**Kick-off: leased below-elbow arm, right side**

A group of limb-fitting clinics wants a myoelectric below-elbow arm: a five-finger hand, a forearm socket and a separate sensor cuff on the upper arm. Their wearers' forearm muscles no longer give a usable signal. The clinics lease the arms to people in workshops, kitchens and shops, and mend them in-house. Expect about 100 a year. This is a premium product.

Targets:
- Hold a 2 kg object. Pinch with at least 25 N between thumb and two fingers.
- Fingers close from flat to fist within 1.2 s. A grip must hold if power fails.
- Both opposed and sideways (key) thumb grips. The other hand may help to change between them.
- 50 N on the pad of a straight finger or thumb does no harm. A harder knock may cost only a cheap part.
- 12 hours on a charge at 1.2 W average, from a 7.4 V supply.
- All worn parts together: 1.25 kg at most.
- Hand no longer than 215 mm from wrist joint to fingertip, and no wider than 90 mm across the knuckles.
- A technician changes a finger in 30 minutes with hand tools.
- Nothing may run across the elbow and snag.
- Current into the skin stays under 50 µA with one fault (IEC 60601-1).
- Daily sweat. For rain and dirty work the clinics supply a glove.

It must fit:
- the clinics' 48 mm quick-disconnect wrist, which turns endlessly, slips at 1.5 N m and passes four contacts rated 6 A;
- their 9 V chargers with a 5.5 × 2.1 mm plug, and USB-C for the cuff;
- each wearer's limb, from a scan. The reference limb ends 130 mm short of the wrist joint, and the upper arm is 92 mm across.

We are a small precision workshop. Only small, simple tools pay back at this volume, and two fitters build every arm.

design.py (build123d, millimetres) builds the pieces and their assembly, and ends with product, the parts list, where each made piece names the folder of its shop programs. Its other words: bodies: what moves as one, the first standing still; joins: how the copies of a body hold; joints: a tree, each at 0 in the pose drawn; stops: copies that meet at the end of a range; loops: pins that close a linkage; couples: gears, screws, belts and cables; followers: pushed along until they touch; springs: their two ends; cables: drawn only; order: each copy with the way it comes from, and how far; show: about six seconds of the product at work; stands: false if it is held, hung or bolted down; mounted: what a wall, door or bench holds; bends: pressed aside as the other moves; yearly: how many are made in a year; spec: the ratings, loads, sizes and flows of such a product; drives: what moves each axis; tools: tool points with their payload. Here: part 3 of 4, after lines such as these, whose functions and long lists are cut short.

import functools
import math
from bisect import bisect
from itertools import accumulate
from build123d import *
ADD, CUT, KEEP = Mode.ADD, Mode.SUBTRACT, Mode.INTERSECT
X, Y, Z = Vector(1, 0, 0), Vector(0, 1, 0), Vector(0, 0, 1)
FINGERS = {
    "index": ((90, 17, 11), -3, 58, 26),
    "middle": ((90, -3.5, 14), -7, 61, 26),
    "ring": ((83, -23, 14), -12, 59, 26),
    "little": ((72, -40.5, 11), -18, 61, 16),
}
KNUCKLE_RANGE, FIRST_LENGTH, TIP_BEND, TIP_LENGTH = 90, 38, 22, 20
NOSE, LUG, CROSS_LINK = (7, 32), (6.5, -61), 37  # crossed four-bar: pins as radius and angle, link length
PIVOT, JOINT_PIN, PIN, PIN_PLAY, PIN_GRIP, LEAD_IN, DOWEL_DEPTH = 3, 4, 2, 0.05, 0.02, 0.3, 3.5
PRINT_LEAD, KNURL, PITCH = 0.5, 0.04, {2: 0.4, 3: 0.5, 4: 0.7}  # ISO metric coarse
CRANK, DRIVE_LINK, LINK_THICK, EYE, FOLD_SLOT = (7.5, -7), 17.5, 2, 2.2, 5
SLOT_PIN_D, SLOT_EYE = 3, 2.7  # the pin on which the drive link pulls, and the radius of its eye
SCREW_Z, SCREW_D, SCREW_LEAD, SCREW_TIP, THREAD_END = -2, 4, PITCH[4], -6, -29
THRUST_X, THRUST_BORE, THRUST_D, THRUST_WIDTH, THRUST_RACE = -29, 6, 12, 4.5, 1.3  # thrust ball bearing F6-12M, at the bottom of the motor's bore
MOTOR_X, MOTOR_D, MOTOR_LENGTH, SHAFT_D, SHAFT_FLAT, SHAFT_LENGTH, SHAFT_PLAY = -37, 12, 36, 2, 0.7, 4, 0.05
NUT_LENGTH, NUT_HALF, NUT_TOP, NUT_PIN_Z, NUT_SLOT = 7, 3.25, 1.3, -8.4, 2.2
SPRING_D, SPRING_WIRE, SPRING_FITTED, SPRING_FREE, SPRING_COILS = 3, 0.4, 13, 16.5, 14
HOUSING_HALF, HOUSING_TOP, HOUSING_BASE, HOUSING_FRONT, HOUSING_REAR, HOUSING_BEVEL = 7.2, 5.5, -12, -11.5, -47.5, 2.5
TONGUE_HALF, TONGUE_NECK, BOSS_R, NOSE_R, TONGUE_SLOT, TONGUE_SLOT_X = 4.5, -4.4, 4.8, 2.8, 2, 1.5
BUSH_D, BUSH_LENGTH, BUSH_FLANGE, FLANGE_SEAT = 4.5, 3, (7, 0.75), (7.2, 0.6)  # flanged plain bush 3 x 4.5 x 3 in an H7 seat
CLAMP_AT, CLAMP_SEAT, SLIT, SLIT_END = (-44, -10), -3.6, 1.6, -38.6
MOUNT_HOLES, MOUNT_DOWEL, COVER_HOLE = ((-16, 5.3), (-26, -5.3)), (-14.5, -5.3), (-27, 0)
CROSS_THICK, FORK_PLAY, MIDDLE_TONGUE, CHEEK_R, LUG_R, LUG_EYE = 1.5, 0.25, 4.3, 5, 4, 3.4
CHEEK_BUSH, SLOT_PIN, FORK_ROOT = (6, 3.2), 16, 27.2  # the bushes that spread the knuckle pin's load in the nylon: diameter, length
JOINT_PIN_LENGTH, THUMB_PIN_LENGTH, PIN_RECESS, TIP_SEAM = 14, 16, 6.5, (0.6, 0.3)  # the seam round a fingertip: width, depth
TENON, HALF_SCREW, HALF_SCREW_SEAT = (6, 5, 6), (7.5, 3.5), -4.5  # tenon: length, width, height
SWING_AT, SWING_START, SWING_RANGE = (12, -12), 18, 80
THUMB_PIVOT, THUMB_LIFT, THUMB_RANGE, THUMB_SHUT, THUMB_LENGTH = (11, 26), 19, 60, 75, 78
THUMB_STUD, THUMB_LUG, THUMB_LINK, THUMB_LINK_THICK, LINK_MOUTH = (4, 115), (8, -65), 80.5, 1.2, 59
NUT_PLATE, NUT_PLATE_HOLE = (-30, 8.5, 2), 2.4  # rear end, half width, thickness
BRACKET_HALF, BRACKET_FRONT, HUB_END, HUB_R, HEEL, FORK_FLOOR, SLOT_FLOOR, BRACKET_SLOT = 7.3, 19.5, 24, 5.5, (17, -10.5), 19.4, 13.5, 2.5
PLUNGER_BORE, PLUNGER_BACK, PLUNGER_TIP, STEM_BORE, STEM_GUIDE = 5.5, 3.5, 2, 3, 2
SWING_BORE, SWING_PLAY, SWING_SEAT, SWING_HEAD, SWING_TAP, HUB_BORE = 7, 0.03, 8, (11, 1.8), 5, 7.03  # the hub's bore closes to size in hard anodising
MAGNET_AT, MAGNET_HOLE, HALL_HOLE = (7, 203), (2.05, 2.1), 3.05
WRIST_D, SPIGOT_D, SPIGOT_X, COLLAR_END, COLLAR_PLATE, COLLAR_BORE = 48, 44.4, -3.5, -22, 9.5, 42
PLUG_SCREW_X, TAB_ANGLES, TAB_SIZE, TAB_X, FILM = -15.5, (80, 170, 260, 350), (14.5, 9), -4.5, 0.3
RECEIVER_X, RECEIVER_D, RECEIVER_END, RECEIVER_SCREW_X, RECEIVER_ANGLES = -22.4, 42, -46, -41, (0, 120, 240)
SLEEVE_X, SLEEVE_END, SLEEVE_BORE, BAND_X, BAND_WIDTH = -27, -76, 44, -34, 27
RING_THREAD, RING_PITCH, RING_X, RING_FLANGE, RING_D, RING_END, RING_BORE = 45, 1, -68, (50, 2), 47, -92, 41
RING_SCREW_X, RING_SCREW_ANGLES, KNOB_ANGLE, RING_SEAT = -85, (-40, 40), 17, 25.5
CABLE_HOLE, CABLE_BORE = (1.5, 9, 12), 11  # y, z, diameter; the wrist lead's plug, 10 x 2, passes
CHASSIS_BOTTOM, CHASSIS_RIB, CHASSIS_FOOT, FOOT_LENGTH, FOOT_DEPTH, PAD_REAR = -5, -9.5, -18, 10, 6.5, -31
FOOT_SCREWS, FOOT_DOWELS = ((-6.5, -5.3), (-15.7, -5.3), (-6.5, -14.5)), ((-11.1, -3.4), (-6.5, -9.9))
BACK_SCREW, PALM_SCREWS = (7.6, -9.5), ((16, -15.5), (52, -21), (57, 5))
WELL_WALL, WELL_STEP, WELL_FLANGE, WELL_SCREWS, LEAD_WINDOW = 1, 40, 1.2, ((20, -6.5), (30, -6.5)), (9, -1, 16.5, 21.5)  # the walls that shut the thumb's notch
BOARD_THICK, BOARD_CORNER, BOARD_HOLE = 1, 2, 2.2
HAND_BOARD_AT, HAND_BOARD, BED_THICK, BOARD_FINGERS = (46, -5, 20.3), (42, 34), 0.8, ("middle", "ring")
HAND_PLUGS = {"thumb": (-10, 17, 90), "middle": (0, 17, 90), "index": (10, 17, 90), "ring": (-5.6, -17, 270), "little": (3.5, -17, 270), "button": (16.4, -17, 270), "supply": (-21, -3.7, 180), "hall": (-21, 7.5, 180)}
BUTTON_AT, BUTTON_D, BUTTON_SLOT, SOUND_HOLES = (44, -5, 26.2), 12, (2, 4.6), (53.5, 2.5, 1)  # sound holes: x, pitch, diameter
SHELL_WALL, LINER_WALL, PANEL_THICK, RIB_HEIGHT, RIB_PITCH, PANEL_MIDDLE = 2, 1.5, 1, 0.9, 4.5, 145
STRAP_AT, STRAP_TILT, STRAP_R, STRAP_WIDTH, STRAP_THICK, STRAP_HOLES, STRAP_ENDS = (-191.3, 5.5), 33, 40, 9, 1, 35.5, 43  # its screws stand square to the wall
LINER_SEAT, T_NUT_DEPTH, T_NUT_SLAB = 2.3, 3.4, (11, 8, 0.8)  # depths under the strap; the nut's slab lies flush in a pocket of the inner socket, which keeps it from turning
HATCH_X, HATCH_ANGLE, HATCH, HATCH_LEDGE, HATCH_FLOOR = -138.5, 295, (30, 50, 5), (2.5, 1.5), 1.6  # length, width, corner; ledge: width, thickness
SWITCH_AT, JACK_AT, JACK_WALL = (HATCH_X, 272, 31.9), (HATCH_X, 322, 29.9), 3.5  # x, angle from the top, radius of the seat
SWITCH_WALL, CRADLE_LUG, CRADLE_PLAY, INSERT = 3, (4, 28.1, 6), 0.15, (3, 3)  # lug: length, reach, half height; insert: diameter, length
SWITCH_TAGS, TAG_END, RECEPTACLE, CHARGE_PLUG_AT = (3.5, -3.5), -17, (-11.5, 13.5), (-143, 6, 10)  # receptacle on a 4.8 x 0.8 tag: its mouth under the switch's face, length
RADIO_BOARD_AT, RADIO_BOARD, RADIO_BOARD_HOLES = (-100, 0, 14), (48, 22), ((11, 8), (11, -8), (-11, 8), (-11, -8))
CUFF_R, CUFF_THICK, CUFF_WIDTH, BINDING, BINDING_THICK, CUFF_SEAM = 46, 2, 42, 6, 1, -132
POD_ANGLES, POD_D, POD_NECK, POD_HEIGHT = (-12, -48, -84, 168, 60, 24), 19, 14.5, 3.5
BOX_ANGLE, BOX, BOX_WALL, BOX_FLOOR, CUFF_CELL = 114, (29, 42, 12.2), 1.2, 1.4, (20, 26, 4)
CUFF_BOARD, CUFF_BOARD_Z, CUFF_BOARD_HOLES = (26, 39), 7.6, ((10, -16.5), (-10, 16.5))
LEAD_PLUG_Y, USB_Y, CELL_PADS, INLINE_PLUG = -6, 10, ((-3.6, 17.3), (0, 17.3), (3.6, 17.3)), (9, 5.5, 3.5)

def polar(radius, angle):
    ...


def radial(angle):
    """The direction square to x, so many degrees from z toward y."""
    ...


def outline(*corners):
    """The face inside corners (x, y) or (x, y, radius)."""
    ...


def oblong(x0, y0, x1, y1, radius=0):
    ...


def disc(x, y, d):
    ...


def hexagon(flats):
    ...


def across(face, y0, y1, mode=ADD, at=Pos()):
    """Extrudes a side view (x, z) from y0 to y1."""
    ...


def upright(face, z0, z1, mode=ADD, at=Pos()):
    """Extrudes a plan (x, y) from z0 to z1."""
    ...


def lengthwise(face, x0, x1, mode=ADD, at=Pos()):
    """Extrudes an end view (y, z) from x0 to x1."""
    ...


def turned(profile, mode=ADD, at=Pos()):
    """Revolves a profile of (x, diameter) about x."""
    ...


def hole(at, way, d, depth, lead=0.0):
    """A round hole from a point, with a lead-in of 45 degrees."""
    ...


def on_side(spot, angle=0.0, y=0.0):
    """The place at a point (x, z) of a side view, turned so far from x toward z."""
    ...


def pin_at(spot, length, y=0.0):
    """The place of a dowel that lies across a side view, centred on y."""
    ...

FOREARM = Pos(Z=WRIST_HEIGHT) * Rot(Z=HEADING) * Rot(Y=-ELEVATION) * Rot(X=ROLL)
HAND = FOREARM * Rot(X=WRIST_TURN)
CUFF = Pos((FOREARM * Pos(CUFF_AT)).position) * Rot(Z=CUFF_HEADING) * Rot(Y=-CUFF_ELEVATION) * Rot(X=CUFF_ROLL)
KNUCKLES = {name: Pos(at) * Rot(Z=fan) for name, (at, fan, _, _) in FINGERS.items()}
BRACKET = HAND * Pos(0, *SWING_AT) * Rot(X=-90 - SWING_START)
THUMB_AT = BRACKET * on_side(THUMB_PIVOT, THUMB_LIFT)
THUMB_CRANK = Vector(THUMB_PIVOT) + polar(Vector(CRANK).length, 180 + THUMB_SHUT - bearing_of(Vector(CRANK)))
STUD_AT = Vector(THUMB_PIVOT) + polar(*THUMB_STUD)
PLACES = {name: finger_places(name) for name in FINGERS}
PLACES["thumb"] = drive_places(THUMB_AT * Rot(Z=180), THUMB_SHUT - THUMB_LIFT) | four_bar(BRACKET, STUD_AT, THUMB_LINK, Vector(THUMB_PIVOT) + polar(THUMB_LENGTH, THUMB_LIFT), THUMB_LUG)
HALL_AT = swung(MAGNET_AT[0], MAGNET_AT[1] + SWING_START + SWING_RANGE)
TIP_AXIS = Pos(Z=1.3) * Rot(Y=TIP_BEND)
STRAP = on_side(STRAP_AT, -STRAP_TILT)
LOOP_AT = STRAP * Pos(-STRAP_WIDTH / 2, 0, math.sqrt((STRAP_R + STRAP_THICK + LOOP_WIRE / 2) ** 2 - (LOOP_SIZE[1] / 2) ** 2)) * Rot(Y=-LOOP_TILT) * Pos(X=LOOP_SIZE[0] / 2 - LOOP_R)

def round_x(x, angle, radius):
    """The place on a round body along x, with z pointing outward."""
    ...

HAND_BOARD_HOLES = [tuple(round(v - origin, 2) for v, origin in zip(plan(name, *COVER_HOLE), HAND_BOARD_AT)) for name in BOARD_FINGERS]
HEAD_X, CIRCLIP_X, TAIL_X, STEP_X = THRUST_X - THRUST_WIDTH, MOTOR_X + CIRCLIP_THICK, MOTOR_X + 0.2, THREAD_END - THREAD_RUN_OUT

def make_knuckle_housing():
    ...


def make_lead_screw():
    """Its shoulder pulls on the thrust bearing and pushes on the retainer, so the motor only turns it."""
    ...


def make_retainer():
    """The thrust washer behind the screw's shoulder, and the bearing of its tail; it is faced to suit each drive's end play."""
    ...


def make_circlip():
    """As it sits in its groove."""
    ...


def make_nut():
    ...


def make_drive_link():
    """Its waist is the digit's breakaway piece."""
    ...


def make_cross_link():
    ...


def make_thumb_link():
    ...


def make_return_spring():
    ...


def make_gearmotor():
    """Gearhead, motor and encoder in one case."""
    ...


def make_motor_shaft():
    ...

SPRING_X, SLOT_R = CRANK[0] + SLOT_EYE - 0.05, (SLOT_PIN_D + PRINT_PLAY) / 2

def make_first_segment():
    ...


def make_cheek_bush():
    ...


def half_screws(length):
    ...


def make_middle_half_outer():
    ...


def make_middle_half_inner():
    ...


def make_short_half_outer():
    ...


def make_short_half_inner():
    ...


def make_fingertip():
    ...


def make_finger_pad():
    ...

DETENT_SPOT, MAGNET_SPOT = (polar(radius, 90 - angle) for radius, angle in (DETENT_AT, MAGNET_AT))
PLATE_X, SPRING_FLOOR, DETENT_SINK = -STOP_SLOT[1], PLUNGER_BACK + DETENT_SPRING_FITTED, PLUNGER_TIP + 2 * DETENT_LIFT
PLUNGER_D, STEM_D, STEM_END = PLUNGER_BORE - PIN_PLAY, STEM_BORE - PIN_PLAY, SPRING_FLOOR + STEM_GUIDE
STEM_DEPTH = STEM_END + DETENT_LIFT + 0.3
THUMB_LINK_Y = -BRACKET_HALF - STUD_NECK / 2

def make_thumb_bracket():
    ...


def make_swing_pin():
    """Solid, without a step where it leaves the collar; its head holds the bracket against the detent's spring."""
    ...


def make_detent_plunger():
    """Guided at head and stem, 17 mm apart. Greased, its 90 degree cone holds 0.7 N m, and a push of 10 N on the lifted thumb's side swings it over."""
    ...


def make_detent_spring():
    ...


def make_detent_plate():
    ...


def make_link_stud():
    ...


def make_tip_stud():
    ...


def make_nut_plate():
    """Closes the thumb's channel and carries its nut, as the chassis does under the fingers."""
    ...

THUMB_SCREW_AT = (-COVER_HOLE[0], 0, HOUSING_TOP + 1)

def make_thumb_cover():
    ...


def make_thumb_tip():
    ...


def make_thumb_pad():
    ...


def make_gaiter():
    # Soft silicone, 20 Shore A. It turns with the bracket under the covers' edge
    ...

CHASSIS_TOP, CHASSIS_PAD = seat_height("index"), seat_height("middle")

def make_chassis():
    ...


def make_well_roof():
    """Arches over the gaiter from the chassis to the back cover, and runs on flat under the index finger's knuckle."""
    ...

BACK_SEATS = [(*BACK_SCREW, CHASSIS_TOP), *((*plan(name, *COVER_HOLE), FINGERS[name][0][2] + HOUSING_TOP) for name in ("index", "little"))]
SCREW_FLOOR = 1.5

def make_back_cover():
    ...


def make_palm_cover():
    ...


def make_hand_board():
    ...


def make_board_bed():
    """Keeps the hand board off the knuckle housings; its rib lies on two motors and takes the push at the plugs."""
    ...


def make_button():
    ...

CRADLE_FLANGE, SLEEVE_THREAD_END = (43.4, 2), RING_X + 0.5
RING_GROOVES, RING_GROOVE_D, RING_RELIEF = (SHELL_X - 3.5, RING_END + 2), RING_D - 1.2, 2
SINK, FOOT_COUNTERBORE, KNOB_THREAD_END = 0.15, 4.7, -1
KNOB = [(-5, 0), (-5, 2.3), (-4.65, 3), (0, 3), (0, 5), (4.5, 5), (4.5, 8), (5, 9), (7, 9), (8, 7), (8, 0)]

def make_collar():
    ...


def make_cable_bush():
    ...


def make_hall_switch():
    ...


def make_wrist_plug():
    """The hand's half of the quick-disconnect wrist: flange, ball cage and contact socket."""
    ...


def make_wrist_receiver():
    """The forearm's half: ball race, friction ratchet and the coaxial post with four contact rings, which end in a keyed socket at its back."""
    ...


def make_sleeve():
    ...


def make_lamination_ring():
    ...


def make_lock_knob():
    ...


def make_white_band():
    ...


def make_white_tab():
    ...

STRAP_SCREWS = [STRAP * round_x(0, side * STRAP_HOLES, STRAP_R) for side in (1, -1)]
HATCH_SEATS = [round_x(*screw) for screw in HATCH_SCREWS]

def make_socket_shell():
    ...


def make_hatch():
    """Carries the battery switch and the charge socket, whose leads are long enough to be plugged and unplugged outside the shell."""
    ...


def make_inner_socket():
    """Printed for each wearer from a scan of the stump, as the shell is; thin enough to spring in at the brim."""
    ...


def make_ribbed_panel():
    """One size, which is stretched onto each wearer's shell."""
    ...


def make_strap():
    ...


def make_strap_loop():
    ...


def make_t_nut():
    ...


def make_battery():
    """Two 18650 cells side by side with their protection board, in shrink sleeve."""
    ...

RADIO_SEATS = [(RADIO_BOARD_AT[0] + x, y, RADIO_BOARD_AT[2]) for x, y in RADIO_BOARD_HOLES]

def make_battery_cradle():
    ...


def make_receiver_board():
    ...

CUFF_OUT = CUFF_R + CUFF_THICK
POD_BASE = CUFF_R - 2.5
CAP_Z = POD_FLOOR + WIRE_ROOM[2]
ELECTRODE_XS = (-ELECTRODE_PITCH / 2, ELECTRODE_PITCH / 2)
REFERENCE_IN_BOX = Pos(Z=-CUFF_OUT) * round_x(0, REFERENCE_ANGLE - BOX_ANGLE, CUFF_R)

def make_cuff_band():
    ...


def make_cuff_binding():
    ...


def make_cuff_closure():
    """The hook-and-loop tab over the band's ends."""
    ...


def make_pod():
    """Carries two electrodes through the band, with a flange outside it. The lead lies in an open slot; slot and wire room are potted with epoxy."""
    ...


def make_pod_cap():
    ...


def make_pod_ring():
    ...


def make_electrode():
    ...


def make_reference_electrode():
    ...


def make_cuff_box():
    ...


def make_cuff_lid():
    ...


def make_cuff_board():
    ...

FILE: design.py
def make_cuff_cell():
    with BuildPart() as cell:
        upright(oblong(-CUFF_CELL[0] / 2, -CUFF_CELL[1] / 2, CUFF_CELL[0] / 2, CUFF_CELL[1] / 2, 1.5), 0, CUFF_CELL[2])
    return cell.part


def make_inline_plug():
    length, width, height = INLINE_PLUG
    with BuildPart() as plug:
        lengthwise(oblong(-width / 2, -height / 2, width / 2, height / 2, 0.8), -length / 2, length / 2)
        chamfer(plug.faces().filter_by(Axis.X).edges(), 0.5)
        hole((-length / 2, 0, 0), X, 1.3, length)
    return plug.part


# ---------------------------------------------------------------- standard parts


def screw(d, length, head, height, top, key):
    """A screw with its head on z = 0; top is the head's diameter at its crown, and a negative height sinks it."""
    crown = max(height, 0)
    shape = [(0, d), (0, head), (height * (0.9 if top > 0.8 * head else 0.3), head), (height, top)] if height > 0 else [(height, d), (0, head)]
    with BuildPart() as part:
        turned([(-length, 0), (-length, 0.76 * d), (0.12 * d - length, d), *shape, (crown, 0)], at=Rot(Y=-90))
        upright(hexagon(key), crown - 0.4 * d, crown, CUT)
    return part.part


def cap_screw(d, length):
    head, key = {2: (3.8, 1.5), 3: (5.5, 2.5)}[d]
    return screw(d, length, head, d, head - 0.15 * d, key)


def button_screw(d, length):
    return screw(d, length, 1.9 * d, 0.55 * d, d, 0.62 * d)


def countersunk_screw(length):
    return screw(3, length, 6.72, -1.86, 0, 2)


def tapping_screw(length):
    return screw(2.2, length, 4.2, 1.8, 2.8, 1.4)


def dowel(d, length):
    with BuildPart() as pin:
        upright(disc(0, 0, d), 0, length)
        chamfer(pin.edges().filter_by(GeomType.CIRCLE), d / 10)
    return pin.part


def knurled_pin(d, length, middle):
    """What is plain slides through the eye and leads the knurl, whose middle lies so far along it."""
    with BuildPart() as pin:
        add(dowel(d, length))
        upright(disc(0, 0, d + KNURL), middle - LINK_THICK / 2, middle + LINK_THICK / 2)
    return pin.part


def bearing_ring(bore, outside, width):
    with BuildPart() as ring:
        upright(disc(0, 0, outside), 0, width)
        chamfer(ring.edges().filter_by(GeomType.CIRCLE), 0.15)
        hole((0, 0, 0), Z, bore, width)
    return ring.part


def make_pivot_bush():
    """Its flange lies on z = 0."""
    flange, thick = BUSH_FLANGE
    with BuildPart() as bush:
        turned([(thick, PIVOT + 0.04), (thick, flange), (0, flange), (0, BUSH_D), (thick - BUSH_LENGTH + 0.3, BUSH_D), (thick - BUSH_LENGTH, BUSH_D - 0.4), (thick - BUSH_LENGTH, PIVOT + 0.04)], at=Rot(Y=-90))
    return bush.part


def make_insert():
    with BuildPart() as insert:
        upright(disc(0, 0, INSERT[0]), -INSERT[1], 0)
        hole((0, 0, 0), -Z, 2, INSERT[1])
    return insert.part


def make_switch():
    with BuildPart() as switch:
        upright(oblong(-9.5, -6.35, 9.5, 6.35), -11, 0)
        upright(oblong(-10.5, -7.5, 10.5, 7.5), 0, 2)
        across(outline((-8, 2), (8, 2), (8, 5), (0, 3), (-8, 2.6)), -5, 5)
        for x in SWITCH_TAGS:
            upright(oblong(x - 0.4, -2.4, x + 0.4, 2.4), TAG_END, -11)
    return switch.part


def make_receptacle():
    mouth, length = RECEPTACLE
    with BuildPart() as receptacle:
        upright(oblong(-1.7, -3.6, 1.7, 3.6, 0.8), mouth - 7, mouth)
        upright(disc(0, 0, 3.2), mouth - length, mouth - 7)
        upright(oblong(-0.4, -2.4, 0.4, 2.4), mouth - 6, mouth, CUT)
        upright(disc(0, 0, 2), mouth - length, TAG_END, CUT)
    return receptacle.part


def make_jack_nut():
    with BuildPart() as nut:
        upright(hexagon(13), 0, 4)
        hole((0, 0, 0), Z, 8, 4)
    return nut.part


def make_jack():
    with BuildPart() as jack:
        turned([(-13, 0), (-13, 6.5), (-8, 6.5), (-8, 8), (0, 8), (0, 10), (2, 10), (2, 5.6), (-7, 5.6), (-7, 2), (1, 2), (1, 0)], at=Rot(Y=-90))
    return jack.part


# ---------------------------------------------------------------- assembly

DRIVES, DIGITS, THUMB_PLACES = list(PLACES.values()), [PLACES[name] for name in FINGERS], PLACES["thumb"]
LENGTHS = [finger[3] for finger in FINGERS.values()]
DOWN, NEAR, ALONG = Rot(X=180), Rot(X=90), Rot(Y=90)  # turn a standard part's z to -z, -y and +x
PODS = [CUFF * Rot(X=-angle) for angle in POD_ANGLES]
BOX_AT = CUFF * round_x(0, BOX_ANGLE, CUFF_OUT)
SWITCH, JACK, CHARGE_PLUG = round_x(*SWITCH_AT) * Rot(Z=90), round_x(*JACK_AT), Pos(CHARGE_PLUG_AT) * Rot(Z=90)
DETENT = BRACKET * Pos(0, DETENT_SPOT.X, DETENT_SPOT.Y)

LUG_AT, THUMB_LUG_AT = polar(*LUG), polar(*THUMB_LUG)
LEAD_LOOPS = [(27, 51), (33, 53), (31, 56), (27, 52), (23, 54), (25, 55)]  # x and radius at which each pod's lead runs round to the box
INLINE_PLUGS = [CUFF * round_x(LEAD_LOOPS[k][0], POD_ANGLES[k] + 24, LEAD_LOOPS[k][1]) * Rot(Z=90) for k in range(3)]

if __name__ == "__main__":
    housing, motor, shaft, lead_screw, retainer, nut, drive_link = make_knuckle_housing(), make_gearmotor(), make_motor_shaft(), make_lead_screw(), make_retainer(), make_nut(), make_drive_link()
    first, cross_link, spring, fingertip, pad = make_first_segment(), make_cross_link(), make_return_spring(), make_fingertip(), make_finger_pad()
    half_outer, half_inner, insert, tab, t_nut = make_middle_half_outer(), make_middle_half_inner(), make_insert(), make_white_tab(), make_t_nut()
    pod, pod_ring, electrode, binding, inline_plug = make_pod(), make_pod_ring(), make_electrode(), make_cuff_binding(), make_inline_plug()
    shaft_washer, housing_washer, bush = bearing_ring(THRUST_BORE, THRUST_D - 0.2, THRUST_RACE), bearing_ring(THRUST_BORE + 0.2, THRUST_D, THRUST_WIDTH - THRUST_RACE), make_pivot_bush()
    pin_2x6, pin_2x8, lug_pin, joint_pin = dowel(PIN, 6), dowel(PIN, 8), dowel(JOINT_PIN, 8), dowel(JOINT_PIN, JOINT_PIN_LENGTH)
    nut_pin, slot_pin, knuckle_pin = knurled_pin(PIN, 6, 3), knurled_pin(SLOT_PIN_D, SLOT_PIN, SLOT_PIN / 2), knurled_pin(PIVOT, 16, 14.5)
    circlip, cheek_bush, pod_cap, receptacle = make_circlip(), make_cheek_bush(), make_pod_cap(), make_receptacle()
    half_screw, m2x5, m2x8, m2x10, m3x10 = screw(1.6, 10, 3, 1.3, 2.6, 1.2), cap_screw(2, 5), cap_screw(2, 8), cap_screw(2, 10), cap_screw(3, 10)
    m3_sunk, m3_button, m4_button, m2x4, tapping = countersunk_screw(8), button_screw(3, 5), button_screw(4, 5), cap_screw(2, 4), tapping_screw(13)
    assembly = Compound(children=[
        FOREARM * make_socket_shell(),  # Socket shell-1
        FOREARM * make_inner_socket(),  # Inner socket-1
        FOREARM * make_ribbed_panel(),  # Ribbed panel-1
        FOREARM * STRAP * make_strap(),  # Strap-1
        FOREARM * LOOP_AT * make_strap_loop(),  # Strap loop-1
        *[FOREARM * place * Pos(Z=STRAP_THICK) * m4_button for place in STRAP_SCREWS],  # Strap screw
        *[FOREARM * place * Pos(Z=-T_NUT_DEPTH) * t_nut for place in STRAP_SCREWS],  # T-nut
        FOREARM * make_hatch(),  # Hatch-1
        *[FOREARM * place * m2x4 for place in HATCH_SEATS],  # Hatch screw
        FOREARM * SWITCH * make_switch(),  # Battery switch-1
        *[FOREARM * SWITCH * Pos(X=x) * receptacle for x in SWITCH_TAGS],  # Tag receptacle
        FOREARM * CHARGE_PLUG * make_inline_plug(),  # Charge plug-1
        FOREARM * JACK * make_jack(),  # Charge socket-1
        FOREARM * JACK * Pos(Z=-JACK_WALL) * DOWN * make_jack_nut(),  # Socket nut-1
        FOREARM * make_lamination_ring(),  # Lamination ring-1
        *[FOREARM * round_x(RING_SCREW_X, angle, RING_SEAT) * m3_button for angle in RING_SCREW_ANGLES],  # Ring screw
        FOREARM * round_x(RING_SCREW_X, KNOB_ANGLE, RING_SEAT) * Rot(Y=-90) * make_lock_knob(),  # Lock knob-1
        FOREARM * make_battery_cradle(),  # Battery cradle-1
        FOREARM * make_battery(),  # Battery-1
        FOREARM * Pos(RADIO_BOARD_AT) * make_receiver_board(),  # Receiver board-1
        *[FOREARM * Pos(seat) * insert for seat in RADIO_SEATS],  # Insert
        *[FOREARM * place * Pos(Z=-HATCH_FLOOR) * insert for place in HATCH_SEATS],  # Insert
        *[FOREARM * Pos(seat) * Pos(Z=BOARD_THICK) * m2x4 for seat in RADIO_SEATS],  # Receiver board screw
        FOREARM * make_sleeve(),  # Sleeve-1
        FOREARM * make_white_band(),  # White band-1
        FOREARM * make_wrist_receiver(),  # Wrist receiver-1
        *[FOREARM * round_x(RECEIVER_SCREW_X, angle, WRIST_D / 2 - SINK) * m3_sunk for angle in RECEIVER_ANGLES],  # Wrist screw
        HAND * make_wrist_plug(),  # Wrist plug-1
        *[HAND * round_x(PLUG_SCREW_X, angle, WRIST_D / 2 - SINK) * m3_sunk for angle in TAB_ANGLES],  # Wrist screw
        *[HAND * Rot(X=-angle) * tab for angle in TAB_ANGLES],  # White tab
        HAND * make_collar(),  # Collar-1
        HAND * Pos(0, *CABLE_HOLE[:2]) * make_cable_bush(),  # Cable bush-1
        HAND * make_chassis(),  # Chassis-1
        *[HAND * Pos(FOOT_COUNTERBORE - COLLAR_PLATE, *spot) * Rot(Y=-90) * m3x10 for spot in FOOT_SCREWS],  # Chassis screw
        HAND * make_well_roof(),  # Well roof-1
        *[HAND * Pos(*spot, CHASSIS_TOP + WELL_FLANGE) * m2x5 for spot in WELL_SCREWS],  # Roof screw
        HAND * make_back_cover(),  # Back cover-1
        HAND * make_palm_cover(),  # Palm cover-1
        *[HAND * Pos(seat) * Pos(Z=SCREW_FLOOR) * m2x5 for seat in BACK_SEATS],  # Cover screw
        *[HAND * Pos(*spot, CHASSIS_BOTTOM - SCREW_FLOOR) * DOWN * m2x5 for spot in PALM_SCREWS],  # Cover screw
        HAND * Pos(HAND_BOARD_AT) * make_board_bed(),  # Board bed-1
        HAND * Pos(HAND_BOARD_AT) * make_hand_board(),  # Hand board-1
        *[HAND * Pos(HAND_BOARD_AT) * Pos(*spot, BOARD_THICK) * m2x5 for spot in HAND_BOARD_HOLES],  # Hand board screw
        HAND * Pos(BUTTON_AT) * make_button(),  # Grip button-1
        *[d["housing"] * housing for d in DRIVES],  # Knuckle housing
        *[d["housing"] * Pos(*MOUNT_DOWEL, HOUSING_BASE - 3) * pin_2x6 for d in DIGITS],  # Dowel
        *[HAND * Pos(DOWEL_DEPTH - 6, *spot) * ALONG * pin_2x6 for spot in FOOT_DOWELS],  # Dowel
        *[d["housing"] * Pos(*spot, HOUSING_BASE + CHASSIS_BOTTOM - CHASSIS_TOP) * DOWN * m2x8 for d in DIGITS for spot in MOUNT_HOLES],  # Knuckle screw
        *[d["shaft"] * motor for d in DIGITS],  # Finger motor
        *[d["shaft"] * shaft for d in DIGITS],  # Finger motor shaft
        THUMB_PLACES["shaft"] * motor,  # Thumb motor-1
        THUMB_PLACES["shaft"] * shaft,  # Thumb motor shaft-1
        *[d["housing"] * on_side(CLAMP_AT, y=CLAMP_SEAT) * NEAR * m2x10 for d in DRIVES],  # Clamp screw
        *[d["shaft"] * lead_screw for d in DRIVES],  # Lead screw
        *[d["shaft"] * retainer for d in DRIVES],  # Retainer
        *[d["shaft"] * Pos(X=MOTOR_X) * ALONG * circlip for d in DRIVES],  # Circlip
        *[d["shaft"] * Pos(X=HEAD_X) * ALONG * shaft_washer for d in DRIVES],  # Thrust bearing shaft washer
        *[d["shaft"] * Pos(X=HEAD_X + THRUST_RACE) * ALONG * housing_washer for d in DRIVES],  # Thrust bearing housing washer
        *[d["nut"] * nut for d in DRIVES],  # Drive nut
        *[d["link"] * drive_link for d in DRIVES],  # Drive link
        *[d["link"] * pin_at((0, 0), 6) * nut_pin for d in DRIVES],  # Nut pin
        *[d["link"] * pin_at((DRIVE_LINK, 0), SLOT_PIN) * slot_pin for d in DRIVES],  # Slot pin
        *[d["housing"] * Rot(X=-90 * side) * Pos(Z=TONGUE_HALF - FLANGE_SEAT[1]) * bush for d in DRIVES for side in (1, -1)],  # Pivot bush
        *[d["first"] * first for d in DIGITS],  # First finger segment
        *[d["first"] * Rot(Z=90 * side) * Pos(X=TONGUE_HALF + FORK_PLAY) * cheek_bush for d in DIGITS for side in (1, -1)],  # Cheek bush
        *[d["first"] * pin_at((0, 0), 16) * knuckle_pin for d in DIGITS],  # Knuckle pin
        *[d["first"] * pin_at((FIRST_LENGTH, 0), JOINT_PIN_LENGTH) * joint_pin for d in DIGITS],  # Joint pin
        *[d["first"] * on_side((SPRING_X, CRANK[1])) * ALONG * spring for d in DIGITS],  # Return spring
        *[d["cross"] * cross_link for d in DIGITS],  # Cross link
        *[d["housing"] * pin_at(polar(*NOSE), 8) * pin_2x8 for d in DIGITS],  # Nose pin
        *[d["outer"] * pin_at(LUG_AT, 8) * lug_pin for d in DIGITS],  # Lug pin
        *[d["outer"] * half_outer for d in DIGITS[:3]],  # Middle half outer
        *[d["outer"] * half_inner for d in DIGITS[:3]],  # Middle half inner
        DIGITS[3]["outer"] * make_short_half_outer(),  # Short half outer-1
        DIGITS[3]["outer"] * make_short_half_inner(),  # Short half inner-1
        *[d["outer"] * on_side(spot, y=HALF_SCREW_SEAT) * NEAR * half_screw for d, length in zip(DIGITS, LENGTHS) for spot in half_screws(length)],  # Segment screw
        *[d["tip"] * fingertip for d in DIGITS],  # Fingertip
        *[d["tip"] * TIP_AXIS * pad for d in DIGITS],  # Finger pad
        HAND * Pos(0, *SWING_AT) * make_swing_pin(),  # Swing pin-1
        HAND * Pos(-COLLAR_PLATE, *SWING_AT) * Rot(Y=-90) * m3_button,  # Swing pin screw-1
        HAND * make_detent_plate(),  # Detent plate-1
        HAND * Pos(0, *HALL_AT) * make_hall_switch(),  # Hall switch-1
        BRACKET * make_thumb_bracket(),  # Thumb bracket-1
        DETENT * make_detent_plunger(),  # Detent plunger-1
        DETENT * Pos(X=PLUNGER_BACK) * ALONG * make_detent_spring(),  # Detent spring-1
        BRACKET * Pos(MAGNET_HOLE[1] - 2, MAGNET_SPOT.X, MAGNET_SPOT.Y) * ALONG * dowel(2, 2),  # Magnet-1
        BRACKET * pin_at(THUMB_PIVOT, 14) * dowel(PIVOT, 14),  # Thumb pivot pin-1
        BRACKET * make_gaiter(),  # Gaiter-1
        BRACKET * on_side(STUD_AT, y=-BRACKET_HALF) * Rot(Z=-90) * make_link_stud(),  # Link stud-1
        THUMB_PLACES["outer"] * on_side(THUMB_LUG_AT, y=-BRACKET_HALF) * Rot(Z=-90) * make_tip_stud(),  # Tip stud-1
        THUMB_PLACES["cross"] * Pos(Y=THUMB_LINK_Y) * make_thumb_link(),  # Thumb link-1
        THUMB_PLACES["housing"] * make_nut_plate(),  # Nut plate-1
        *[THUMB_PLACES["housing"] * Pos(*spot, HOUSING_BASE - NUT_PLATE[2]) * DOWN * m2x5 for spot in MOUNT_HOLES],  # Plate screw
        THUMB_AT * make_thumb_cover(),  # Thumb cover-1
        THUMB_AT * Pos(THUMB_SCREW_AT) * m2x4,  # Thumb cover screw-1
        THUMB_AT * pin_at((THUMB_LENGTH, 0), THUMB_PIN_LENGTH) * dowel(PIVOT, THUMB_PIN_LENGTH),  # Thumb joint pin-1
        THUMB_PLACES["outer"] * make_thumb_tip(),  # Thumb tip-1
        THUMB_PLACES["outer"] * make_thumb_pad(),  # Thumb pad-1
        CUFF * make_cuff_band(),  # Cuff band-1
        *[CUFF * Pos(X=side * (CUFF_WIDTH - BINDING) / 2) * binding for side in (1, -1)],  # Cuff binding
        CUFF * make_cuff_closure(),  # Cuff closure-1
        *[place * pod for place in PODS],  # Sensor pod
        *[place * pod_ring for place in PODS],  # Pod ring
        *[place * Pos(x, 0, POD_BASE) * Rot(Y=-90) * electrode for place in PODS for x in ELECTRODE_XS],  # Electrode
        *[place * Pos(Z=CAP_Z) * pod_cap for place in PODS],  # Pod cap
        *[place * inline_plug for place in INLINE_PLUGS],  # Lead plug
        BOX_AT * make_cuff_box(),  # Cuff box-1
        BOX_AT * REFERENCE_IN_BOX * Rot(Y=-90) * make_reference_electrode(),  # Reference electrode-1
        BOX_AT * Pos(Z=BOX_FLOOR) * make_cuff_cell(),  # Cuff cell-1
        BOX_AT * Pos(Z=CUFF_BOARD_Z) * make_cuff_board(),  # Cuff board-1
        BOX_AT * make_cuff_lid(),  # Cuff lid-1
        *[BOX_AT * Pos(*spot, BOX[2] + 1.4) * tapping for spot in CUFF_BOARD_HOLES],  # Lid screw
    ])


# ---------------------------------------------------------------- product


def at(place, *point):
    return list((place * Pos(*point)).position)


def way(place, direction):
    return list((place * Pos(Vector(direction).normalized())).position - place.position)


def copies(name, *numbers):
    return [f"{name}-{k}" for k in numbers]


def put(names, place=None, direction=None, travel=20):
    step = {"put": [names] if isinstance(names, str) else names}
    return step | {"from": way(place, direction), "travel": travel} if place else step


def slid(names, place, *moves):
    return {"put": [names], "path": [[round(v * Vector(move).length, 3) for v in way(place, move)] for move in moves]}


def made(name, material, finish, **more):
    return {name: {"folder": name.lower().replace(" ", "_"), "material": material, "finish": finish, **more}}


def thread(male, d, pitch, start, end):
    return {"male": male, "d": d, "pitch": pitch, "from": [round(v, 3) for v in start], "to": [round(v, 3) for v in end]}


def radial_threads(x, angles, outer, depth):
    return [thread(False, 3, 0.5, X * x + radial(a) * outer, X * x + radial(a) * (outer - depth)) for a in angles]


def hinge(name, on, moves, place, spot=(0, 0), **more):
    x, z = tuple(spot)[:2]
    return {"name": name, "type": "hinge", "on": on, "moves": moves, "at": at(place, x, 0, z), "axis": way(place, Y), **more}


def loop(first, second, place, spot):
    x, z = tuple(spot)[:2]
    return {"between": [first, second], "at": at(place, x, 0, z), "axis": way(place, Y)}


BLACK, ANODISED, STEEL, RUBBER = "#1c1c1f plastic", "black anodised", "stainless steel", "black rubber"
# Loads from outside are larger than the motors': 50 N on a straight finger's pad pulls its screw with 790 N, and 50 N on the thumb's with 640 N; the thrust bearings are rated 1590 N static.
# The drive link's waist, 2 mm2, parts at 1120 N (71 N on a straight finger's pad, 114 N half closed, 88 to 107 N on the thumb), and is changed by two pins.
FINGER_DRIVE, THUMB_DRIVE = {"rated": 0.33, "peak": 1.5, "speed": 96}, {"rated": 0.74, "peak": 3.3, "speed": 40}
FINGER_MOTOR = "DC gear motor 12 x 36 mm 7.4 V 3 W 17000 rpm, 12:1, with D shaft and Hall encoder"
THUMB_MOTOR = "DC gear motor 12 x 36 mm 7.4 V 3 W 17000 rpm, 26:1, with D shaft and Hall encoder"
WRIST_UNIT = "quick-disconnect prosthetic wrist 48 mm with friction ratchet 1.5 N m and four-ring coaxial slip ring 6 A"
THRUST_BEARING = "thrust ball bearing F6-12M 6 x 12 x 4.5"

pieces = {
    **made("Socket shell", "PA12", "#141416 plastic"), **made("Hatch", "PA12", "#141416 plastic"), **made("Inner socket", "PA12", "#2a2a2d plastic", flexible=True),
    **made("Ribbed panel", "rubber CR", "#232327 rubber"),
    **made("Strap", "stainless steel 304", "blackened steel"), **made("Strap loop", "stainless steel 304", "blackened steel"),
    **made("Lamination ring", "aluminium 6061-T6", "dark grey anodised", threads=[thread(True, RING_THREAD, RING_PITCH, (RING_X, 0, 0), (SLEEVE_END + RING_RELIEF, 0, 0))]),
    **made("Sleeve", "aluminium 6061-T6", ANODISED, threads=[thread(False, RING_THREAD, RING_PITCH, (SLEEVE_END, 0, 0), (SLEEVE_THREAD_END, 0, 0))]),
    **made("Lock knob", "stainless steel 303", STEEL, threads=[thread(True, 3, 0.5, (KNOB[0][0], 0, 0), (KNOB_THREAD_END, 0, 0))]),
    **made("Battery cradle", "PA12", "grey plastic"), **made("Receiver board", "FR4", "green"), **made("Hand board", "FR4", "green"), **made("Cuff board", "FR4", "green"),
    **made("White band", "PET", "white plastic", flexible=True), **made("White tab", "PET", "white plastic", flexible=True),
    **made("Collar", "aluminium 6061-T6", ANODISED), **made("Chassis", "aluminium 7075-T6", ANODISED),
    **made("Back cover", "PA12", "#2b2c31 plastic"), **made("Palm cover", "PA12", BLACK), **made("Well roof", "PA12", BLACK),
    **made("Knuckle housing", "aluminium 7075-T6", "dark grey anodised"), **made("Retainer", "phosphor bronze", "bronze"), **made("Cheek bush", "aluminium 7075-T6", "dark grey anodised"),
    **made("Lead screw", "stainless steel 303", STEEL, threads=[thread(True, SCREW_D, SCREW_LEAD, (SCREW_TIP, 0, 0), (THREAD_END, 0, 0))]),
    **made("Drive nut", "phosphor bronze", "bronze", threads=[thread(False, SCREW_D, SCREW_LEAD, (-NUT_LENGTH / 2, 0, SCREW_Z), (NUT_LENGTH / 2, 0, SCREW_Z))]),
    **made("Drive link", "phosphor bronze", "bronze"), **made("Cross link", "stainless steel 304", STEEL), **made("Thumb link", "stainless steel 304", STEEL),
    **made("Return spring", "stainless steel 304", STEEL), **made("First finger segment", "PA12", BLACK), **made("Fingertip", "PA12", BLACK), **made("Finger pad", "rubber NBR", RUBBER),
    **made("Middle half outer", "PA12", BLACK), **made("Middle half inner", "PA12", BLACK), **made("Short half outer", "PA12", BLACK), **made("Short half inner", "PA12", BLACK),
    **made("Swing pin", "alloy steel 42CrMo4", "nickel"), **made("Link stud", "phosphor bronze", "bronze"), **made("Tip stud", "phosphor bronze", "bronze"),
    **made("Detent plunger", "stainless steel 420", STEEL), **made("Detent plate", "stainless steel 420", STEEL), **made("Detent spring", "stainless steel 304", STEEL),
    **made("Thumb bracket", "aluminium 7075-T6", ANODISED), **made("Nut plate", "aluminium 7075-T6", ANODISED), **made("Board bed", "PA12", BLACK),
    **made("Gaiter", "silicone", "#1f1f22 rubber"), **made("Thumb cover", "PA12", BLACK), **made("Thumb tip", "PA12", BLACK), **made("Thumb pad", "rubber NBR", RUBBER),
    **made("Cuff band", "fabric", "#1d3563 fabric"), **made("Cuff binding", "fabric", "#131316 fabric"), **made("Cuff closure", "fabric", "#16233f fabric"),
    **made("Sensor pod", "PA12", "#3b3f7d plastic"), **made("Pod cap", "PA12", "#3b3f7d plastic"), **made("Pod ring", "PA12", "#3b3f7d plastic"),
    **made("Electrode", "stainless steel 316L", STEEL), **made("Reference electrode", "stainless steel 316L", STEEL),
    **made("Cuff box", "PA12", BLACK), **made("Cuff lid", "PA12", BLACK),
    "Finger motor": {"bought": FINGER_MOTOR, "finish": "steel", "grams": 18}, "Finger motor shaft": {"bought": FINGER_MOTOR, "finish": "steel", "grams": 0.2},
    "Thumb motor": {"bought": THUMB_MOTOR, "finish": "steel", "grams": 19}, "Thumb motor shaft": {"bought": THUMB_MOTOR, "finish": "steel", "grams": 0.2},
    "Wrist plug": {"bought": WRIST_UNIT, "finish": "aluminium", "grams": 55, "threads": radial_threads(PLUG_SCREW_X, TAB_ANGLES, COLLAR_BORE / 2, 6)},
    "Wrist receiver": {"bought": WRIST_UNIT, "finish": ANODISED, "grams": 60, "threads": radial_threads(RECEIVER_SCREW_X, RECEIVER_ANGLES, RECEIVER_D / 2, 6.5)},
    "Hall switch": {"bought": "Hall switch 3 mm round, unipolar, 3.3 V, with lead", "finish": BLACK, "grams": 0.3},
    "Grip button": {"bought": "membrane push button 12 mm, self-adhesive, with lead", "finish": "dark grey plastic", "grams": 0.3},
    "Battery": {"bought": "lithium-ion battery 2S 18650 7.4 V 3 Ah with protection and thermistor", "finish": "#2c5fb0 plastic", "grams": 102},
    "Cuff cell": {"bought": "lithium polymer cell 3.7 V 0.2 Ah with protection and thermistor", "finish": "aluminium", "grams": 4},
    "Lead plug": {"bought": "in-line plug and socket, three-way, keyed", "finish": "light grey plastic", "grams": 0.2},
    "Charge plug": {"bought": "in-line plug and socket, two-way, keyed, 1 A", "finish": "white plastic", "grams": 0.2},
    "Tag receptacle": {"bought": "push-on receptacle 4.8 x 0.8 DIN 46245, spring clip, fully insulated", "finish": "red plastic", "material": "brass C260", "grams": 0.6},
    "Circlip": {"bought": "internal circlip DIN 472 12 x 1", "finish": "blackened steel", "material": "spring steel", "flexible": True},
    "T-nut": {"bought": "slab-base T-nut M4, low barrel", "finish": STEEL, "material": "stainless steel 304", "grams": 0.7, "threads": [thread(False, 4, 0.7, (0, 0, -T_NUT_SLAB[2]), (0, 0, T_NUT_DEPTH - 0.2))]},
    "Battery switch": {"bought": "SWITCH rocker"}, "Charge socket": {"bought": "JACK 5.5x2.1"}, "Magnet": {"bought": "MAGNET 2x2"},
    "Socket nut": {"bought": "ISO4035 M8x1"},  # the charge socket's own panel nut
    "Thrust bearing shaft washer": {"bought": THRUST_BEARING, "finish": "steel", "material": "bearing steel 100Cr6", "grams": 0.4},
    "Thrust bearing housing washer": {"bought": THRUST_BEARING, "finish": "steel", "material": "bearing steel 100Cr6", "grams": 0.8},
    "Pivot bush": {"bought": "flanged plain bush 3 x 4.5 x 3, bronze with PTFE lining", "finish": "bronze", "material": "phosphor bronze"},
    # the pins on which a link or nut turns are greased
    **{name: {"bought": f"hardened stainless dowel pin ISO 8734 {size}", "finish": STEEL, "material": "stainless steel 420"}
       for name, size in (("Dowel", "2 x 6"), ("Nose pin", "2 x 8"), ("Thumb pivot pin", "3 x 14"))},
    **{name: {"bought": f"hardened stainless pin {d} x {length}, knurled in the middle", "finish": STEEL, "material": "stainless steel 420"}
       for name, d, length in (("Nut pin", PIN, 6), ("Slot pin", SLOT_PIN_D, SLOT_PIN))},
    **{name: {"bought": f"hardened stainless pin for plastics {size}, knurled at one end", "finish": STEEL, "material": "stainless steel 420"}
       for name, size in (("Lug pin", "4 x 8"), ("Joint pin", "4 x 14"), ("Thumb joint pin", "3 x 16"))},
    "Knuckle pin": {"bought": "hardened stainless pin 3 x 16, knurled at one end", "finish": STEEL, "material": "stainless steel 420"},
    "Cable bush": {"bought": "nylon cable bush 12 x 9.5 with flange", "finish": BLACK, "material": "PA6"},
    "Segment screw": {"bought": "thread-forming screw for plastics 1.6 x 10", "finish": "blackened steel", "material": "steel C45", "threads": [thread(True, 1.6, -0.67, (0, 0, 0), (0, 0, -10))]},
    "Cover screw": {"bought": "ISO4762 M2x5", "finish": "blackened steel"}, "Thumb cover screw": {"bought": "ISO4762 M2x4", "finish": "blackened steel"},
    "Hatch screw": {"bought": "ISO4762 M2x4", "finish": "blackened steel"}, "Roof screw": {"bought": "ISO4762 M2x5"},
    "Hand board screw": {"bought": "ISO4762 M2x5"}, "Receiver board screw": {"bought": "ISO4762 M2x4"}, "Insert": {"bought": "INSERT M2x3"}, "Lid screw": {"bought": "TAPPING 2.2x13"},
    # these go in with medium thread lock; the sleeve is drawn to 15 N m on its ring, ten times what the wrist's ratchet passes on
    "Plate screw": {"bought": "ISO4762 M2x5"},
    "Knuckle screw": {"bought": "ISO4762 M2x8"}, "Clamp screw": {"bought": "ISO4762 M2x10"}, "Chassis screw": {"bought": "ISO4762 M3x10"}, "Swing pin screw": {"bought": "ISO7380 M3x5"},
    "Wrist screw": {"bought": "ISO10642 M3x8"}, "Ring screw": {"bought": "ISO7380 M3x5", "finish": STEEL}, "Strap screw": {"bought": "ISO7380 M4x5", "finish": STEEL},
}

SWING_ENDS = [-0.6, SWING_RANGE + 0.6]
bodies = {
    "forearm": ["Socket shell-1"],
    "hand": ["Chassis-1", "Collar-1", "Cable bush-1", "Wrist plug-1", *copies("Wrist screw", 4, 5, 6, 7), *copies("White tab", 1, 2, 3, 4), *copies("Chassis screw", 1, 2, 3), "Back cover-1", "Palm cover-1",
             *copies("Cover screw", *range(1, 7)), "Hand board-1", "Board bed-1", *copies("Hand board screw", 1, 2), "Grip button-1", "Swing pin-1", "Swing pin screw-1", "Detent plate-1", "Hall switch-1",
             "Well roof-1", *copies("Roof screw", 1, 2), *copies("Dowel", 5, 6)],
    "thumb bracket": ["Thumb bracket-1", "Detent spring-1", "Magnet-1", "Thumb pivot pin-1", "Gaiter-1", "Link stud-1"],
    "detent": ["Detent plunger-1"],
    "thumb": ["Thumb cover-1", "Thumb cover screw-1", "Nut plate-1", *copies("Plate screw", 1, 2), "Thumb joint pin-1"],
    "thumb tip": ["Thumb tip-1", "Thumb pad-1", "Tip stud-1"],
    "thumb link": ["Thumb link-1"],
}
joints = [
    # wrist and thumb swing are set by the wearer's other hand; the opposed thumb stands between index and middle finger
    {"name": "wrist", "type": "hinge", "on": "forearm", "moves": "hand", "at": at(HAND, RECEIVER_X, 0, 0), "axis": way(HAND, X), "holds_by": ["Wrist plug-1", "Wrist receiver-1"]},
    {"name": "thumb swing", "type": "hinge", "on": "hand", "moves": "thumb bracket", "at": at(BRACKET, HUB_END / 2, 0, 0), "axis": way(BRACKET, -X), "range": SWING_ENDS,
     "after": {"index": -FINGERS["index"][2], "middle": -FINGERS["middle"][2]}, "holds_by": ["Detent plunger-1", "Detent plate-1"]},
    {"name": "detent", "type": "slide", "on": "thumb bracket", "moves": "detent", "at": at(DETENT, PLUNGER_BACK / 2, 0, 0), "axis": way(DETENT, X), "range": [0, STEM_DEPTH - STEM_END]},
    hinge("thumb", "thumb bracket", "thumb", THUMB_AT, range=[THUMB_LIFT - THUMB_RANGE, THUMB_LIFT]),
    hinge("thumb tip", "thumb", "thumb tip", THUMB_PLACES["outer"]),
    hinge("thumb link", "thumb bracket", "thumb link", THUMB_PLACES["cross"] * Pos(Y=THUMB_LINK_Y)),
]
loops = [loop("thumb link", "thumb tip", THUMB_PLACES["outer"] * Pos(Y=THUMB_LINK_Y), THUMB_LUG_AT), loop("thumb drive link", "thumb bracket", BRACKET, THUMB_CRANK)]

joins = [
    # cells, films and the button are stuck with adhesive tape, which peels
    ["Lamination ring-1", "Socket shell-1", "glue"], ["Ribbed panel-1", "Socket shell-1", "glue"], ["Battery switch-1", "Hatch-1", "snap"], ["Battery-1", "Battery cradle-1", "glue"], ["Strap loop-1", "Strap-1", "weld"],
    *([insert, "Battery cradle-1", "press"] for insert in copies("Insert", 1, 2, 3, 4)), *([insert, "Socket shell-1", "press"] for insert in copies("Insert", 5, 6)),  # melted in
    ["White band-1", "Sleeve-1", "glue"], *([tab, "Collar-1", "glue"] for tab in copies("White tab", 1, 2, 3, 4)), ["Grip button-1", "Back cover-1", "glue"],
    *([pin, "Chassis-1", "press"] for pin in copies("Dowel", 5, 6)), ["Cable bush-1", "Collar-1", "press"], ["Hall switch-1", "Collar-1", "glue"], ["Detent plate-1", "Collar-1", "glue"], ["Magnet-1", "Thumb bracket-1", "glue"],
    ["Thumb pivot pin-1", "Thumb bracket-1", "press"], ["Link stud-1", "Thumb bracket-1", "press"], ["Tip stud-1", "Thumb tip-1", "glue"], ["Thumb joint pin-1", "Thumb cover-1", "press"],
    ["Gaiter-1", "Thumb bracket-1", "snap"], ["Thumb pad-1", "Thumb tip-1", "glue"], *([clip, "Battery switch-1", "clamp"] for clip in copies("Tag receptacle", 1, 2)),
    # the closure is sewn to one end of the band and holds on the other by hook and loop
    *([name, "Cuff band-1", "sew"] for name in ("Cuff binding-1", "Cuff binding-2", "Cuff closure-1")), ["Cuff box-1", "Cuff band-1", "glue"], ["Cuff cell-1", "Cuff box-1", "glue"],
    *([f"{a}-{k}", f"{b}-{k}", "glue"] for k in range(1, 7) for a, b in (("Pod ring", "Sensor pod"), ("Pod cap", "Sensor pod"))),
    # the electrodes' shanks are set in medical-grade epoxy, which also keeps sweat out
    *([f"Electrode-{n}", f"Sensor pod-{k}", "glue"] for k in range(1, 7) for n in (2 * k - 1, 2 * k)), ["Reference electrode-1", "Cuff box-1", "glue"],
    *([pod, "Cuff band-1", "glue"] for pod in copies("Sensor pod", *range(1, 7))),
]
springs = [{"copy": "Detent spring-1", "from": ["detent", at(DETENT, PLUNGER_BACK, 0, 0)], "to": ["thumb bracket", at(DETENT, SPRING_FLOOR, 0, 0)]}]
couples, drives, order = [], [], []

# Each drive: motor, lead screw, nut and link in a knuckle housing
for k, (name, place) in enumerate(PLACES.items(), 1):
    frame, carrier = place["housing"], "thumb" if name == "thumb" else "hand"
    case, output = ("Thumb motor-1", "Thumb motor shaft-1") if name == "thumb" else (f"Finger motor-{k}", f"Finger motor shaft-{k}")
    bushes, thrust = copies("Pivot bush", 2 * k - 1, 2 * k), [f"Thrust bearing shaft washer-{k}", f"Thrust bearing housing washer-{k}"]
    bodies[carrier] += [f"Knuckle housing-{k}", case, f"Clamp screw-{k}", f"Retainer-{k}", f"Circlip-{k}", thrust[1], *bushes]
    bodies |= {f"{name} screw": [f"Lead screw-{k}", output, thrust[0]], f"{name} nut": [f"Drive nut-{k}"], f"{name} drive link": [f"Drive link-{k}", f"Nut pin-{k}", f"Slot pin-{k}"]}
    joints += [
        {"name": f"{name} nut", "type": "slide", "on": carrier, "moves": f"{name} nut", "at": at(place["nut"], 0, 0, SCREW_Z), "axis": way(frame, X)},
        {"name": f"{name} screw", "type": "hinge", "on": carrier, "moves": f"{name} screw", "at": at(place["shaft"], THRUST_X - THRUST_WIDTH / 2, 0, 0), "axis": way(frame, X)},
        hinge(f"{name} drive link", f"{name} nut", f"{name} drive link", place["link"]),
    ]
    couples.append({"follows": f"{name} screw", "drive": f"{name} nut", "ratio": -360 / SCREW_LEAD, "between": [f"Lead screw-{k}", f"Drive nut-{k}"]})
    drives.append({"joint": name, "by": [case, output], **(THUMB_DRIVE if name == "thumb" else FINGER_DRIVE)})
    joins += [[case, f"Knuckle housing-{k}", "clamp"], [f"Circlip-{k}", f"Knuckle housing-{k}", "snap"], *([copy, f"Knuckle housing-{k}", "press"] for copy in bushes),
              [f"Nut pin-{k}", f"Drive link-{k}", "press"], [f"Slot pin-{k}", f"Drive link-{k}", "press"]]
    order += [
        {"group": f"{name} nut", "steps": [put(f"Drive nut-{k}"), put(f"Drive link-{k}", frame, -Z), put(f"Nut pin-{k}", frame, Y)]},
        {"group": f"{name} drive", "steps": [put(f"Knuckle housing-{k}"), put(bushes[0], frame, Y), put(bushes[1], frame, -Y), put(f"@{name} nut", frame, -Z), put(thrust, frame, -X), put(f"Lead screw-{k}", frame, -X, 50),
                                             put(f"Retainer-{k}", frame, -X), put(f"Circlip-{k}", frame, -X), put([case, output], frame, -X), put(f"Clamp screw-{k}", frame, -Y)]},
    ]

# Each finger: first segment, outer segment and the cross link between knuckle and outer segment
for k, (name, (_, _, flexion, _)) in enumerate(FINGERS.items(), 1):
    place = PLACES[name]
    frame, screws, cheeks = place["housing"], copies("Segment screw", 2 * k - 1, 2 * k), copies("Cheek bush", 2 * k - 1, 2 * k)
    outer, inner = ("Short half outer-1", "Short half inner-1") if name == "little" else (f"Middle half outer-{k}", f"Middle half inner-{k}")
    bodies["hand"] += [f"Dowel-{k}", f"Nose pin-{k}", *copies("Knuckle screw", 2 * k - 1, 2 * k)]
    bodies |= {name: [f"First finger segment-{k}", *cheeks, f"Knuckle pin-{k}", f"Joint pin-{k}", f"Return spring-{k}"],
               f"{name} tip": [outer, inner, *screws, f"Lug pin-{k}", f"Fingertip-{k}", f"Finger pad-{k}"], f"{name} cross link": [f"Cross link-{k}"]}
    joints += [hinge(name, "hand", name, frame, range=[-flexion, KNUCKLE_RANGE - flexion]), hinge(f"{name} tip", name, f"{name} tip", place["outer"]),
               hinge(f"{name} cross link", "hand", f"{name} cross link", place["cross"])]
    loops += [loop(f"{name} cross link", f"{name} tip", place["outer"], LUG_AT), loop(f"{name} drive link", name, place["first"], CRANK)]
    springs.append({"copy": f"Return spring-{k}", "from": [f"{name} drive link", at(place["first"], SPRING_X, 0, CRANK[1])], "to": [name, at(place["first"], SPRING_X + SPRING_FITTED, 0, CRANK[1])]})
    joins += [[f"Dowel-{k}", "Chassis-1", "press"], [f"Nose pin-{k}", f"Knuckle housing-{k}", "press"], [f"Knuckle pin-{k}", cheeks[1], "press"], *([bush, f"First finger segment-{k}", "glue"] for bush in cheeks),
              [f"Joint pin-{k}", f"First finger segment-{k}", "press"], [f"Lug pin-{k}", inner, "press"], [f"Finger pad-{k}", f"Fingertip-{k}", "glue"]]
    order += [
        {"group": f"{name} tip", "steps": [put(inner), put(f"Lug pin-{k}", frame, -Y), put(f"Cross link-{k}", frame, -Y), put(f"Fingertip-{k}", frame, -Y), put(outer, frame, -Y), put(screws, frame, -Y),
                                           put(f"Finger pad-{k}", place["tip"] * TIP_AXIS, X - Z)]},
        {"group": f"{name} segments", "steps": [put(f"First finger segment-{k}"), put(cheeks[0], frame, Y), put(cheeks[1], frame, -Y), put(f"Return spring-{k}", place["first"], -X, 35),
                                                put(f"@{name} tip", place["cross"], X, 50), put(f"Joint pin-{k}", frame, -Y)]},
        {"group": f"{name} finger", "steps": [put(f"@{name} drive"), put(f"@{name} segments", place["first"], X, 30), put([f"Knuckle pin-{k}", f"Nose pin-{k}", f"Slot pin-{k}"], frame, -Y)]},
    ]

order += [
    {"group": "thumb", "steps": [
        put("Thumb bracket-1"), put(["Detent spring-1", "Magnet-1"], BRACKET, -X), put("Detent plunger-1", BRACKET, -X), put("Swing pin-1", BRACKET, X, 40),
        put("@thumb drive", BRACKET, Z, 40), put(["Thumb pivot pin-1", "Slot pin-5"], BRACKET, Y),
        put("Nut plate-1", THUMB_AT, X, 60), put(copies("Plate screw", 1, 2), THUMB_AT, -Z, 8), put("Thumb cover-1", THUMB_AT, X, 70), put("Thumb cover screw-1", THUMB_AT, Z),
        put("Thumb tip-1", THUMB_AT, X), put("Thumb joint pin-1", THUMB_AT, Y), put("Thumb link-1", THUMB_PLACES["cross"], -X, 90),
        put(["Link stud-1", "Tip stud-1"], THUMB_AT, -Y), put("Thumb pad-1", THUMB_PLACES["outer"], -Z)]},
    {"group": "collar", "steps": [put("Collar-1"), put(["Cable bush-1", "Detent plate-1"], HAND, X), put("Hall switch-1", HAND, -X, 30)]},
    {"group": "hatch", "steps": [put("Hatch-1"), put("Charge socket-1", FOREARM, radial(JACK_AT[1])), put("Socket nut-1", FOREARM, -radial(JACK_AT[1]), 12), put("Battery switch-1", FOREARM, radial(SWITCH_AT[1]), 30),
                                 put(copies("Tag receptacle", 1, 2), FOREARM * SWITCH, -Z, 10), put("Charge plug-1", FOREARM, Y)]},
    {"group": "back", "steps": [put("Back cover-1"), put("Grip button-1", HAND, Z)]},
    {"group": "hand", "steps": [
        put("Chassis-1"), put(copies("Dowel", 1, 2, 3, 4), HAND, Z), put(copies("Dowel", 5, 6), HAND, -X), put("Well roof-1", HAND, Z), put(copies("Roof screw", 1, 2), HAND, Z),
        *(step for k, name in enumerate(FINGERS, 1) for step in (slid(f"@{name} finger", PLACES[name]["housing"], (0, 0, 25), (90, 0, 0)), put(copies("Knuckle screw", 2 * k - 1, 2 * k), HAND, -Z))),
        put("@collar", HAND, -X), put(copies("Chassis screw", 1, 2, 3), HAND, -X, 30),
        slid("@thumb", BRACKET, (SWING_SEAT + 1, 0, 0), (0, 0, 50)), put("Swing pin screw-1", HAND, -X), put("Gaiter-1", THUMB_AT, X, 130),
        put("Board bed-1", HAND, Z), put("Hand board-1", HAND, Z), put(copies("Hand board screw", 1, 2), HAND, Z), put(["Wrist plug-1", "Wrist receiver-1"], HAND, -X, 30),
        put("@back", HAND, Z, 40), put(copies("Cover screw", 1, 2, 3), HAND, Z, 35), put("Palm cover-1", HAND, -Z, 40), put(copies("Cover screw", 4, 5, 6), HAND, -Z, 30),
        *(put(f"Wrist screw-{k}", HAND, radial(angle)) for k, angle in enumerate(TAB_ANGLES, 4)), *(put(f"White tab-{k}", HAND, radial(angle)) for k, angle in enumerate(TAB_ANGLES, 1))]},
    {"group": "battery", "steps": [put("Battery cradle-1"), put(copies("Insert", 1, 2, 3, 4), FOREARM, Z), put("Battery-1", FOREARM, X, 70), put("Receiver board-1", FOREARM, Z),
                                   put(copies("Receiver board screw", 1, 2, 3, 4), FOREARM, Z)]},
    {"group": "cuff", "steps": [
        put("Cuff band-1"), put("Cuff binding-1", CUFF, X), put("Cuff binding-2", CUFF, -X), put("Cuff closure-1", CUFF, radial(CUFF_SEAM)),
        *(step for k, pod in enumerate(PODS, 1) for step in (put(f"Sensor pod-{k}", pod, Z), put(f"Pod ring-{k}", pod, -Z, 8),
                                                              put(copies("Electrode", 2 * k - 1, 2 * k), pod, -Z, 10), put(f"Pod cap-{k}", pod, Z, 6))),
        put("Cuff box-1", BOX_AT, Z), put("Reference electrode-1", BOX_AT * REFERENCE_IN_BOX, -Z, 12),
        put("Cuff cell-1", BOX_AT, Z), put("Cuff board-1", BOX_AT, Z), put("Cuff lid-1", BOX_AT, Z), put(copies("Lid screw", 1, 2), BOX_AT, Z), put(copies("Lead plug", 1, 2, 3), CUFF, X)]},
    {"group": "strap", "steps": [put("Strap-1"), put("Strap loop-1", FOREARM * STRAP, Z, 10)]},
    put("Socket shell-1"), put("Lamination ring-1", FOREARM, X), put("Ribbed panel-1", FOREARM, radial(PANEL_MIDDLE) - X * 0.3, 50),
    *(put(f"Ring screw-{k}", FOREARM, radial(angle)) for k, angle in enumerate(RING_SCREW_ANGLES, 1)), put("Lock knob-1", FOREARM, radial(KNOB_ANGLE)),
    *(put(f"Insert-{k}", FOREARM * place, Z) for k, place in enumerate(HATCH_SEATS, 5)),
    put("@battery", FOREARM, X, 70), put("Sleeve-1", FOREARM, X, 30),  # all leads are plugged to the board on the bench; the wrist's hangs out of the sleeve, the hatch's out of its opening
    put("@hatch", FOREARM, radial(HATCH_ANGLE), 45), *(put(f"Hatch screw-{k}", FOREARM * place, Z) for k, place in enumerate(HATCH_SEATS, 1)),
    put("Inner socket-1", FOREARM, (-1, 0, 1), 160), put("@strap", FOREARM * STRAP, Z),
    *(step for k, place in enumerate(STRAP_SCREWS, 1) for step in (slid(f"T-nut-{k}", FOREARM, (STRAP * Pos(-radial(STRAP_HOLES * (3 - 2 * k)) * 18)).position - STRAP.position, (-45, 0, 0), (0, 0, 90)), put(f"Strap screw-{k}", FOREARM * place, Z))),
    put("@hand", FOREARM, X, 30),
    *(put(f"Wrist screw-{k}", FOREARM, radial(angle)) for k, angle in enumerate(RECEIVER_ANGLES, 1)), {"put": ["White band-1"], "in_place": "wound"},
    put("@cuff", CUFF, X, 60),
]


def on(body, place, *points):
    return [(body, (place * Pos(point)).position) for point in points]


def cable(d, finish, corners, bend=3.6):
    """A cable along corners (body, point), which it rounds with a radius of so many diameters."""
    legs = [b - a for (_, a), (_, b) in zip(corners, corners[1:])]
    cuts = [0, *(bend * d * math.tan(math.radians(a.get_angle(b)) / 2) for a, b in zip(legs, legs[1:])), 0]
    spots = []
    for k, leg in enumerate(legs):
        along, fit = leg.normalized(), min(1, leg.length / (cuts[k] + cuts[k + 1] or 1))
        spots.append((corners[k][0], corners[k][1] + along * cuts[k] * fit, along))
        if leg.length - cuts[k] - cuts[k + 1] > 0.3:
            spots.append((corners[k + 1][0], corners[k + 1][1] - along * cuts[k + 1], along))
    return {"d": d, "finish": finish, "through": [[body, [round(v, 2) for v in spot], [round(v, 4) for v in along]] for body, spot, along in spots]}


def hand_plug(name, run, rise=0.8):
    """The last corners of a lead: so far in front of its plug on the hand board, and the plug's mouth."""
    x, y, turn = HAND_PLUGS[name]
    mouth = Vector(HAND_BOARD_AT) + Vector(x, y, BOARD_THICK + rise)
    return mouth + polar(run, turn), mouth - polar(1, turn)


def motor_lead(name, angle, *route):
    """A finger motor's ribbon, which leaves its encoder at an angle from the top."""
    start = [KNUCKLES[name] * Pos(Z=SCREW_Z) * round_x(MOTOR_X - MOTOR_LENGTH + 1.5, angle, MOTOR_D / 2 + rise) for rise in (0, 3.8)]
    return cable(RIBBON_THICK, RIBBON, on("hand", HAND, *(place.position for place in start), *route, *hand_plug(name, 3.6)))
